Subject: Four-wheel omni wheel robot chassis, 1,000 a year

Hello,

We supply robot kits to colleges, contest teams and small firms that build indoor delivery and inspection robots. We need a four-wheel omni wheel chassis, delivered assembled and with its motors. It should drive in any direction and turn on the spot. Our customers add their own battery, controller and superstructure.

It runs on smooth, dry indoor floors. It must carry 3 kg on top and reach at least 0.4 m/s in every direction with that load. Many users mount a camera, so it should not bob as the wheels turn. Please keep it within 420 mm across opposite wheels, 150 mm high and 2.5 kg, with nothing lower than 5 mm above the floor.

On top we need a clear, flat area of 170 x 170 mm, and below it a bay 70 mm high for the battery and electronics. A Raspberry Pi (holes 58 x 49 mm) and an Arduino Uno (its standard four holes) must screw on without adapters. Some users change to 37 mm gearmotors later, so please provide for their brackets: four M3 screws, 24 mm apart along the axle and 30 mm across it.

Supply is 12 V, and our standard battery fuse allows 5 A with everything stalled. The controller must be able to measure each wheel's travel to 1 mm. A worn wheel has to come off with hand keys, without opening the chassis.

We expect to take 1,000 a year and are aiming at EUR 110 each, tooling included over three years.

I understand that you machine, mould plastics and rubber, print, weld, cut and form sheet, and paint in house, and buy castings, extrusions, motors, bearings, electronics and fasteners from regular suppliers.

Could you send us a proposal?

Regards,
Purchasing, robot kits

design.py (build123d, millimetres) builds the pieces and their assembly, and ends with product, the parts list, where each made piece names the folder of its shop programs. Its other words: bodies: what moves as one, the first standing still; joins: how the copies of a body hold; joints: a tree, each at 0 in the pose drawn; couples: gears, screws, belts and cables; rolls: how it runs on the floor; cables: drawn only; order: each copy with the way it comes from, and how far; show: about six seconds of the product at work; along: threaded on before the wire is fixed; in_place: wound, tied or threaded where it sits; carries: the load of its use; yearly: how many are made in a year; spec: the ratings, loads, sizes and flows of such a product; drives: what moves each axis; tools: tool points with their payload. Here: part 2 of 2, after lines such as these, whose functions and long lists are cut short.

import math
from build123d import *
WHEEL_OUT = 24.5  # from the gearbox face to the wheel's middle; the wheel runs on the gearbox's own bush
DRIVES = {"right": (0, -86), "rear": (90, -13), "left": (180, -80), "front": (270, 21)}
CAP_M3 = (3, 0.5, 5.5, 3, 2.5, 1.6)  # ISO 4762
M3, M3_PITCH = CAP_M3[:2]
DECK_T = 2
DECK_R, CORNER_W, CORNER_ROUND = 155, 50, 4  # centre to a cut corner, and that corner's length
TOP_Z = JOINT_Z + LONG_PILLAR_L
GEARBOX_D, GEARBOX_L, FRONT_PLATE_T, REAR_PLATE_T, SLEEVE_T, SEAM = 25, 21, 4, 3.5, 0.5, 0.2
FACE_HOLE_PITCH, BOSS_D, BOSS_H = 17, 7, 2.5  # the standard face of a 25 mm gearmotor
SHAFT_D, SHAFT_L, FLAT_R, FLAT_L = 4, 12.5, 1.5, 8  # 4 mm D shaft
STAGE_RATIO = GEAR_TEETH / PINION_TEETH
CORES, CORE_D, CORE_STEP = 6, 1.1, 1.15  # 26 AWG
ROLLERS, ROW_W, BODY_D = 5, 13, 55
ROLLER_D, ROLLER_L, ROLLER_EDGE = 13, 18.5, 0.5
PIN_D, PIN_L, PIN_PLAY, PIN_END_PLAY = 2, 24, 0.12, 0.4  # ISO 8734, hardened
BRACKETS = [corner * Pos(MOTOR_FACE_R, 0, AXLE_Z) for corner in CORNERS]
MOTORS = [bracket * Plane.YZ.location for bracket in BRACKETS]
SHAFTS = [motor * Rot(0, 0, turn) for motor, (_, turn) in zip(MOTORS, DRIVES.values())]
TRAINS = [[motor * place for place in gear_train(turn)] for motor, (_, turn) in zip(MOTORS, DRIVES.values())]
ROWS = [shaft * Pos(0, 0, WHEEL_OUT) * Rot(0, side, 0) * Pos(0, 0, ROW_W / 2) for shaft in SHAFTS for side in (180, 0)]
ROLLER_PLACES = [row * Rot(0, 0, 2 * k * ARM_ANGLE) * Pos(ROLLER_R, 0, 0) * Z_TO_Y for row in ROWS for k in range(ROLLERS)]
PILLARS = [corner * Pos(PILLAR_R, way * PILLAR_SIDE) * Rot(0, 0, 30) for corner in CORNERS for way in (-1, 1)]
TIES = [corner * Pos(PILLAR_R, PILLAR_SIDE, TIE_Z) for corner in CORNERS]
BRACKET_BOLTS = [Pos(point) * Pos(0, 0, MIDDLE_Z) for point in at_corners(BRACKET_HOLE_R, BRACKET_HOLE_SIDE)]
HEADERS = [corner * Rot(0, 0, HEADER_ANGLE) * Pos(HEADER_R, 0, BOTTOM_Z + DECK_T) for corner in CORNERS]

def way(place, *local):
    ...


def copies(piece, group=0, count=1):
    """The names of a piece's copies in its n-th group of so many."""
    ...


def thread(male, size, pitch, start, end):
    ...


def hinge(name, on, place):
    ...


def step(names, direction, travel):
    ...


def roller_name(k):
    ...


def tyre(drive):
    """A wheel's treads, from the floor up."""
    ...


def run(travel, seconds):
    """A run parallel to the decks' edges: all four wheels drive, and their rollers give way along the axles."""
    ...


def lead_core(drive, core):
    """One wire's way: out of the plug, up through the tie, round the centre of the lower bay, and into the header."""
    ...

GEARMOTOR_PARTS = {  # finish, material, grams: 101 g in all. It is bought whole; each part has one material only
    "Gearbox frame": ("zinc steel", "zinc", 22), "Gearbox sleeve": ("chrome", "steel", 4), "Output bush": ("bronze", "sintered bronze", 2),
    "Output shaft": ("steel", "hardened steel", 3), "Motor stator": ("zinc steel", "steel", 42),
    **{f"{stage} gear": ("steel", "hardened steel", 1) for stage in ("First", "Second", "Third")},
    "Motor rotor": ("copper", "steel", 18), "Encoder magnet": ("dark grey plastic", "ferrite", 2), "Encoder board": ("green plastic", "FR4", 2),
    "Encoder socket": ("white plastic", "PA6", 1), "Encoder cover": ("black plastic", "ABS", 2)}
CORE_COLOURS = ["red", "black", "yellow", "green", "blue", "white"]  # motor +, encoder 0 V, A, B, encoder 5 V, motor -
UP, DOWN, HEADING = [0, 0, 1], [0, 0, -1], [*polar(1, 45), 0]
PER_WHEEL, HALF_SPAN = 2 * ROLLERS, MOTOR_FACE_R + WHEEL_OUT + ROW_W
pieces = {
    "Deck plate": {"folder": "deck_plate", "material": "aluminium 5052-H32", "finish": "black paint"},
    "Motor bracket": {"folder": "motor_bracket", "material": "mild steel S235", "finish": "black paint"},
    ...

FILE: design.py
pieces["Gearbox frame"]["threads"] = [thread(False, M3, M3_PITCH, [x, 0, 0], [x, 0, -FRONT_PLATE_T])
                                      for x in (-FACE_HOLE_PITCH / 2, FACE_HOLE_PITCH / 2)]

bodies, joints, couples, joins, drives = {"frame": ["Deck plate-1"]}, [], [], [], []
row_steps, motor_steps, wheel_steps = [], [], []

for r, row in enumerate(ROWS):
    axial = way(row, 0, 0, 1)
    for k in range(r * ROLLERS, (r + 1) * ROLLERS):
        row_steps.append({"group": f"roller {k + 1}", "steps": [
            {"put": copies("Roller core", k)},
            step(copies("Roller tread", k), way(ROLLER_PLACES[k], 0, 0, 1), ROLLER_L + 1),  # it is moulded over the core, not pushed on
            step(copies("Roller pin", k), way(ROLLER_PLACES[k], 0, 0, 1), PIN_L)]})
    row_steps.append({"group": f"row {r + 1}", "steps": [
        {"put": copies("Wheel inner half", r)},
        step(copies("Wheel nut", r, ROLLERS), way(row, 0, 0, -1), ROW_W),  # from here on, all comes from the other side
        *[step([f"@roller {k + 1}"], axial, ROW_W) for k in range(r * ROLLERS, (r + 1) * ROLLERS)],
        step(copies("Wheel outer half", r), axial, ROW_W),
        step(copies("Wheel screw", r, ROLLERS), axial, ROW_W)]})
    joins += [[name, *copies("Wheel inner half", r), "press"] for name in copies("Wheel nut", r, ROLLERS)]

for d, side in enumerate(DRIVES):
    wheel, outward, radial = f"{side} wheel", way(MOTORS[d], 0, 0, 1), way(SHAFTS[d], 0, 1, 0)
    bodies[wheel] = [name for piece, count in [
        ("Output shaft", 1), ("Coupling", 1), ("Set screw", 1), ("Hub cap", 1), ("Hub screw", 1), ("Wheel outer half", 2),
        ("Wheel inner half", 2), ("Roller pin", PER_WHEEL), ("Wheel screw", PER_WHEEL), ("Wheel nut", PER_WHEEL)] for name in copies(piece, d, count)]
    joints.append(hinge(wheel, "frame", SHAFTS[d] * Pos(0, 0, WHEEL_OUT)))
    drives.append({"joint": wheel, "by": copies("Gearbox frame", d) + copies("Output shaft", d),
                   "rated": 0.09, "peak": 0.36, "speed": 1020, "brake": False})  # 170 rpm unloaded, 3.7 kg cm stalled

    slower = wheel
    for piece, place in zip(("Third gear", "Second gear", "First gear", "Motor rotor"), TRAINS[d]):
        faster = f"{side} {piece.lower()}"
        bodies[faster] = copies(piece, d)
        joints.append(hinge(faster, "frame", place))
        couples.append({"follows": faster, "drive": slower, "ratio": -STAGE_RATIO, "between": [bodies[faster][0], bodies[slower][0]]})
        slower = faster
    bodies[f"{side} motor rotor"] += copies("Encoder magnet", d)

    for k in range(d * PER_WHEEL, (d + 1) * PER_WHEEL):
        roller = roller_name(k)
        bodies[roller] = copies("Roller core", k) + copies("Roller tread", k)
        joints.append(hinge(roller, wheel, ROLLER_PLACES[k]))
        joins.append([*bodies[roller][::-1], "overmould"])

    joins += [[*copies("Coupling", d), name, "press"] for name in copies("Wheel inner half", d, 2)]  # on the crush ribs
    joins += [[*copies("Lead plug", d), *copies("Encoder socket", d), "press"],  # it holds by its contacts' friction, and pulls off by hand
              [*copies("Cable tie", d), *copies("Lower pillar", 2 * d + 1), "tie"],
              [*copies("Lead header", d), "Deck plate-2", "rests"]]  # it lies there until the user plugs it in
    motor_steps += [
        step([name for piece in GEARMOTOR_PARTS for name in copies(piece, d)], way(MOTORS[d], 0, 0, -1), 2 * SHAFT_L),
        step(copies("Face screw", d, 2), outward, 15),
        step(copies("Lead plug", d), way(MOTORS[d], 1, 0, 0), 15)]
    wheel_steps += [
        {"group": wheel, "steps": [  # pressed and clamped on the bench, so that the gearbox bears neither force
            {"put": copies("Coupling", d)},
            step([f"@row {2 * d + 1}"], outward, 30),
            step([f"@row {2 * d + 2}"], outward, 30),
            step(copies("Hub cap", d), outward, 15),
            step(copies("Hub screw", d), outward, 20)]},
        step([f"@{wheel}"], outward, 15),
        step(copies("Set screw", d), radial, 15)]

product = {
    "name": "Four-wheel omni wheel robot chassis",
    "yearly": 1000,
    "pieces": pieces,
    "bodies": bodies,
    "joins": joins,
    "joints": joints,
    "couples": couples,
    "drives": drives,
    "tools": [{"on": "Deck plate-3", "at": [0, 0, TOP_Z + DECK_T], "payload_kg": 3}],
    "carries": [{"on": ["Deck plate-3"], "newtons": 30}],
    "rolls": {"along": HEADING, "wheels": [[f"{side} wheel", *tyre(d)] for d, side in enumerate(DRIVES)]},
    # The chassis is sold without battery or controller: each motor's six-core lead ends in a keyed header in the lower bay,
    # with slack to reach the middle deck through the central hole.
    # Motor rail: 12 V from the user's battery, fuse and main switch (the stop), 4.4 A with all four motors stalled.
    # Encoder rail: 5 V from the user's controller, 40 mA.
    # Each motor: one H-bridge of 1.1 A or more, by the red and white cores (26 AWG, 2 A plugs). There are no brakes.
    # Each encoder: supply by the blue and black cores, channels A and B to two counter inputs by the yellow and green cores.
    "cables": [{"d": CORE_D, "finish": f"{colour} plastic", "through": lead_core(d, core)}
               for d in range(len(DRIVES)) for core, colour in enumerate(CORE_COLOURS)],
    "order": [
        *row_steps,
        {"put": ["Deck plate-1"]},
        step(copies("Motor bracket", 0, len(BRACKETS)), DOWN, 20),
        step(copies("Bracket screw", 0, len(BRACKET_BOLTS)), UP, 15),
        step(copies("Bracket nut", 0, len(BRACKET_BOLTS)), DOWN, 10),
        *motor_steps,
        step(copies("Short pillar", 0, len(PILLARS)), UP, 15),
        step(copies("Lower pillar", 0, len(PILLARS)), DOWN, 15),
        {"put": copies("Cable tie", 0, len(TIES)), "in_place": "tied"},
        step(["Deck plate-2"], DOWN, 20),
        step(copies("Bottom screw", 0, len(PILLARS)), DOWN, 15),
        *[step(copies("Lead header", d), way(place, 1, 0, 0), DECK_R) for d, place in enumerate(HEADERS)],
        step(copies("Long pillar", 0, len(PILLARS)), UP, 15),
        step(["Deck plate-3"], UP, 20),
        step(copies("Top screw", 0, len(PILLARS)), UP, 15),
        *wheel_steps],
    "show": [run(250, 1.5), run(-250, 3), run(0, 1.5)],
    "spec": {"size": [2 * HALF_SPAN, 2 * HALF_SPAN, TOP_Z + DECK_T + CAP_M3[3]], "volts": 12, "watts": 53,  # all four motors stalled
             "grams": 2000},
}
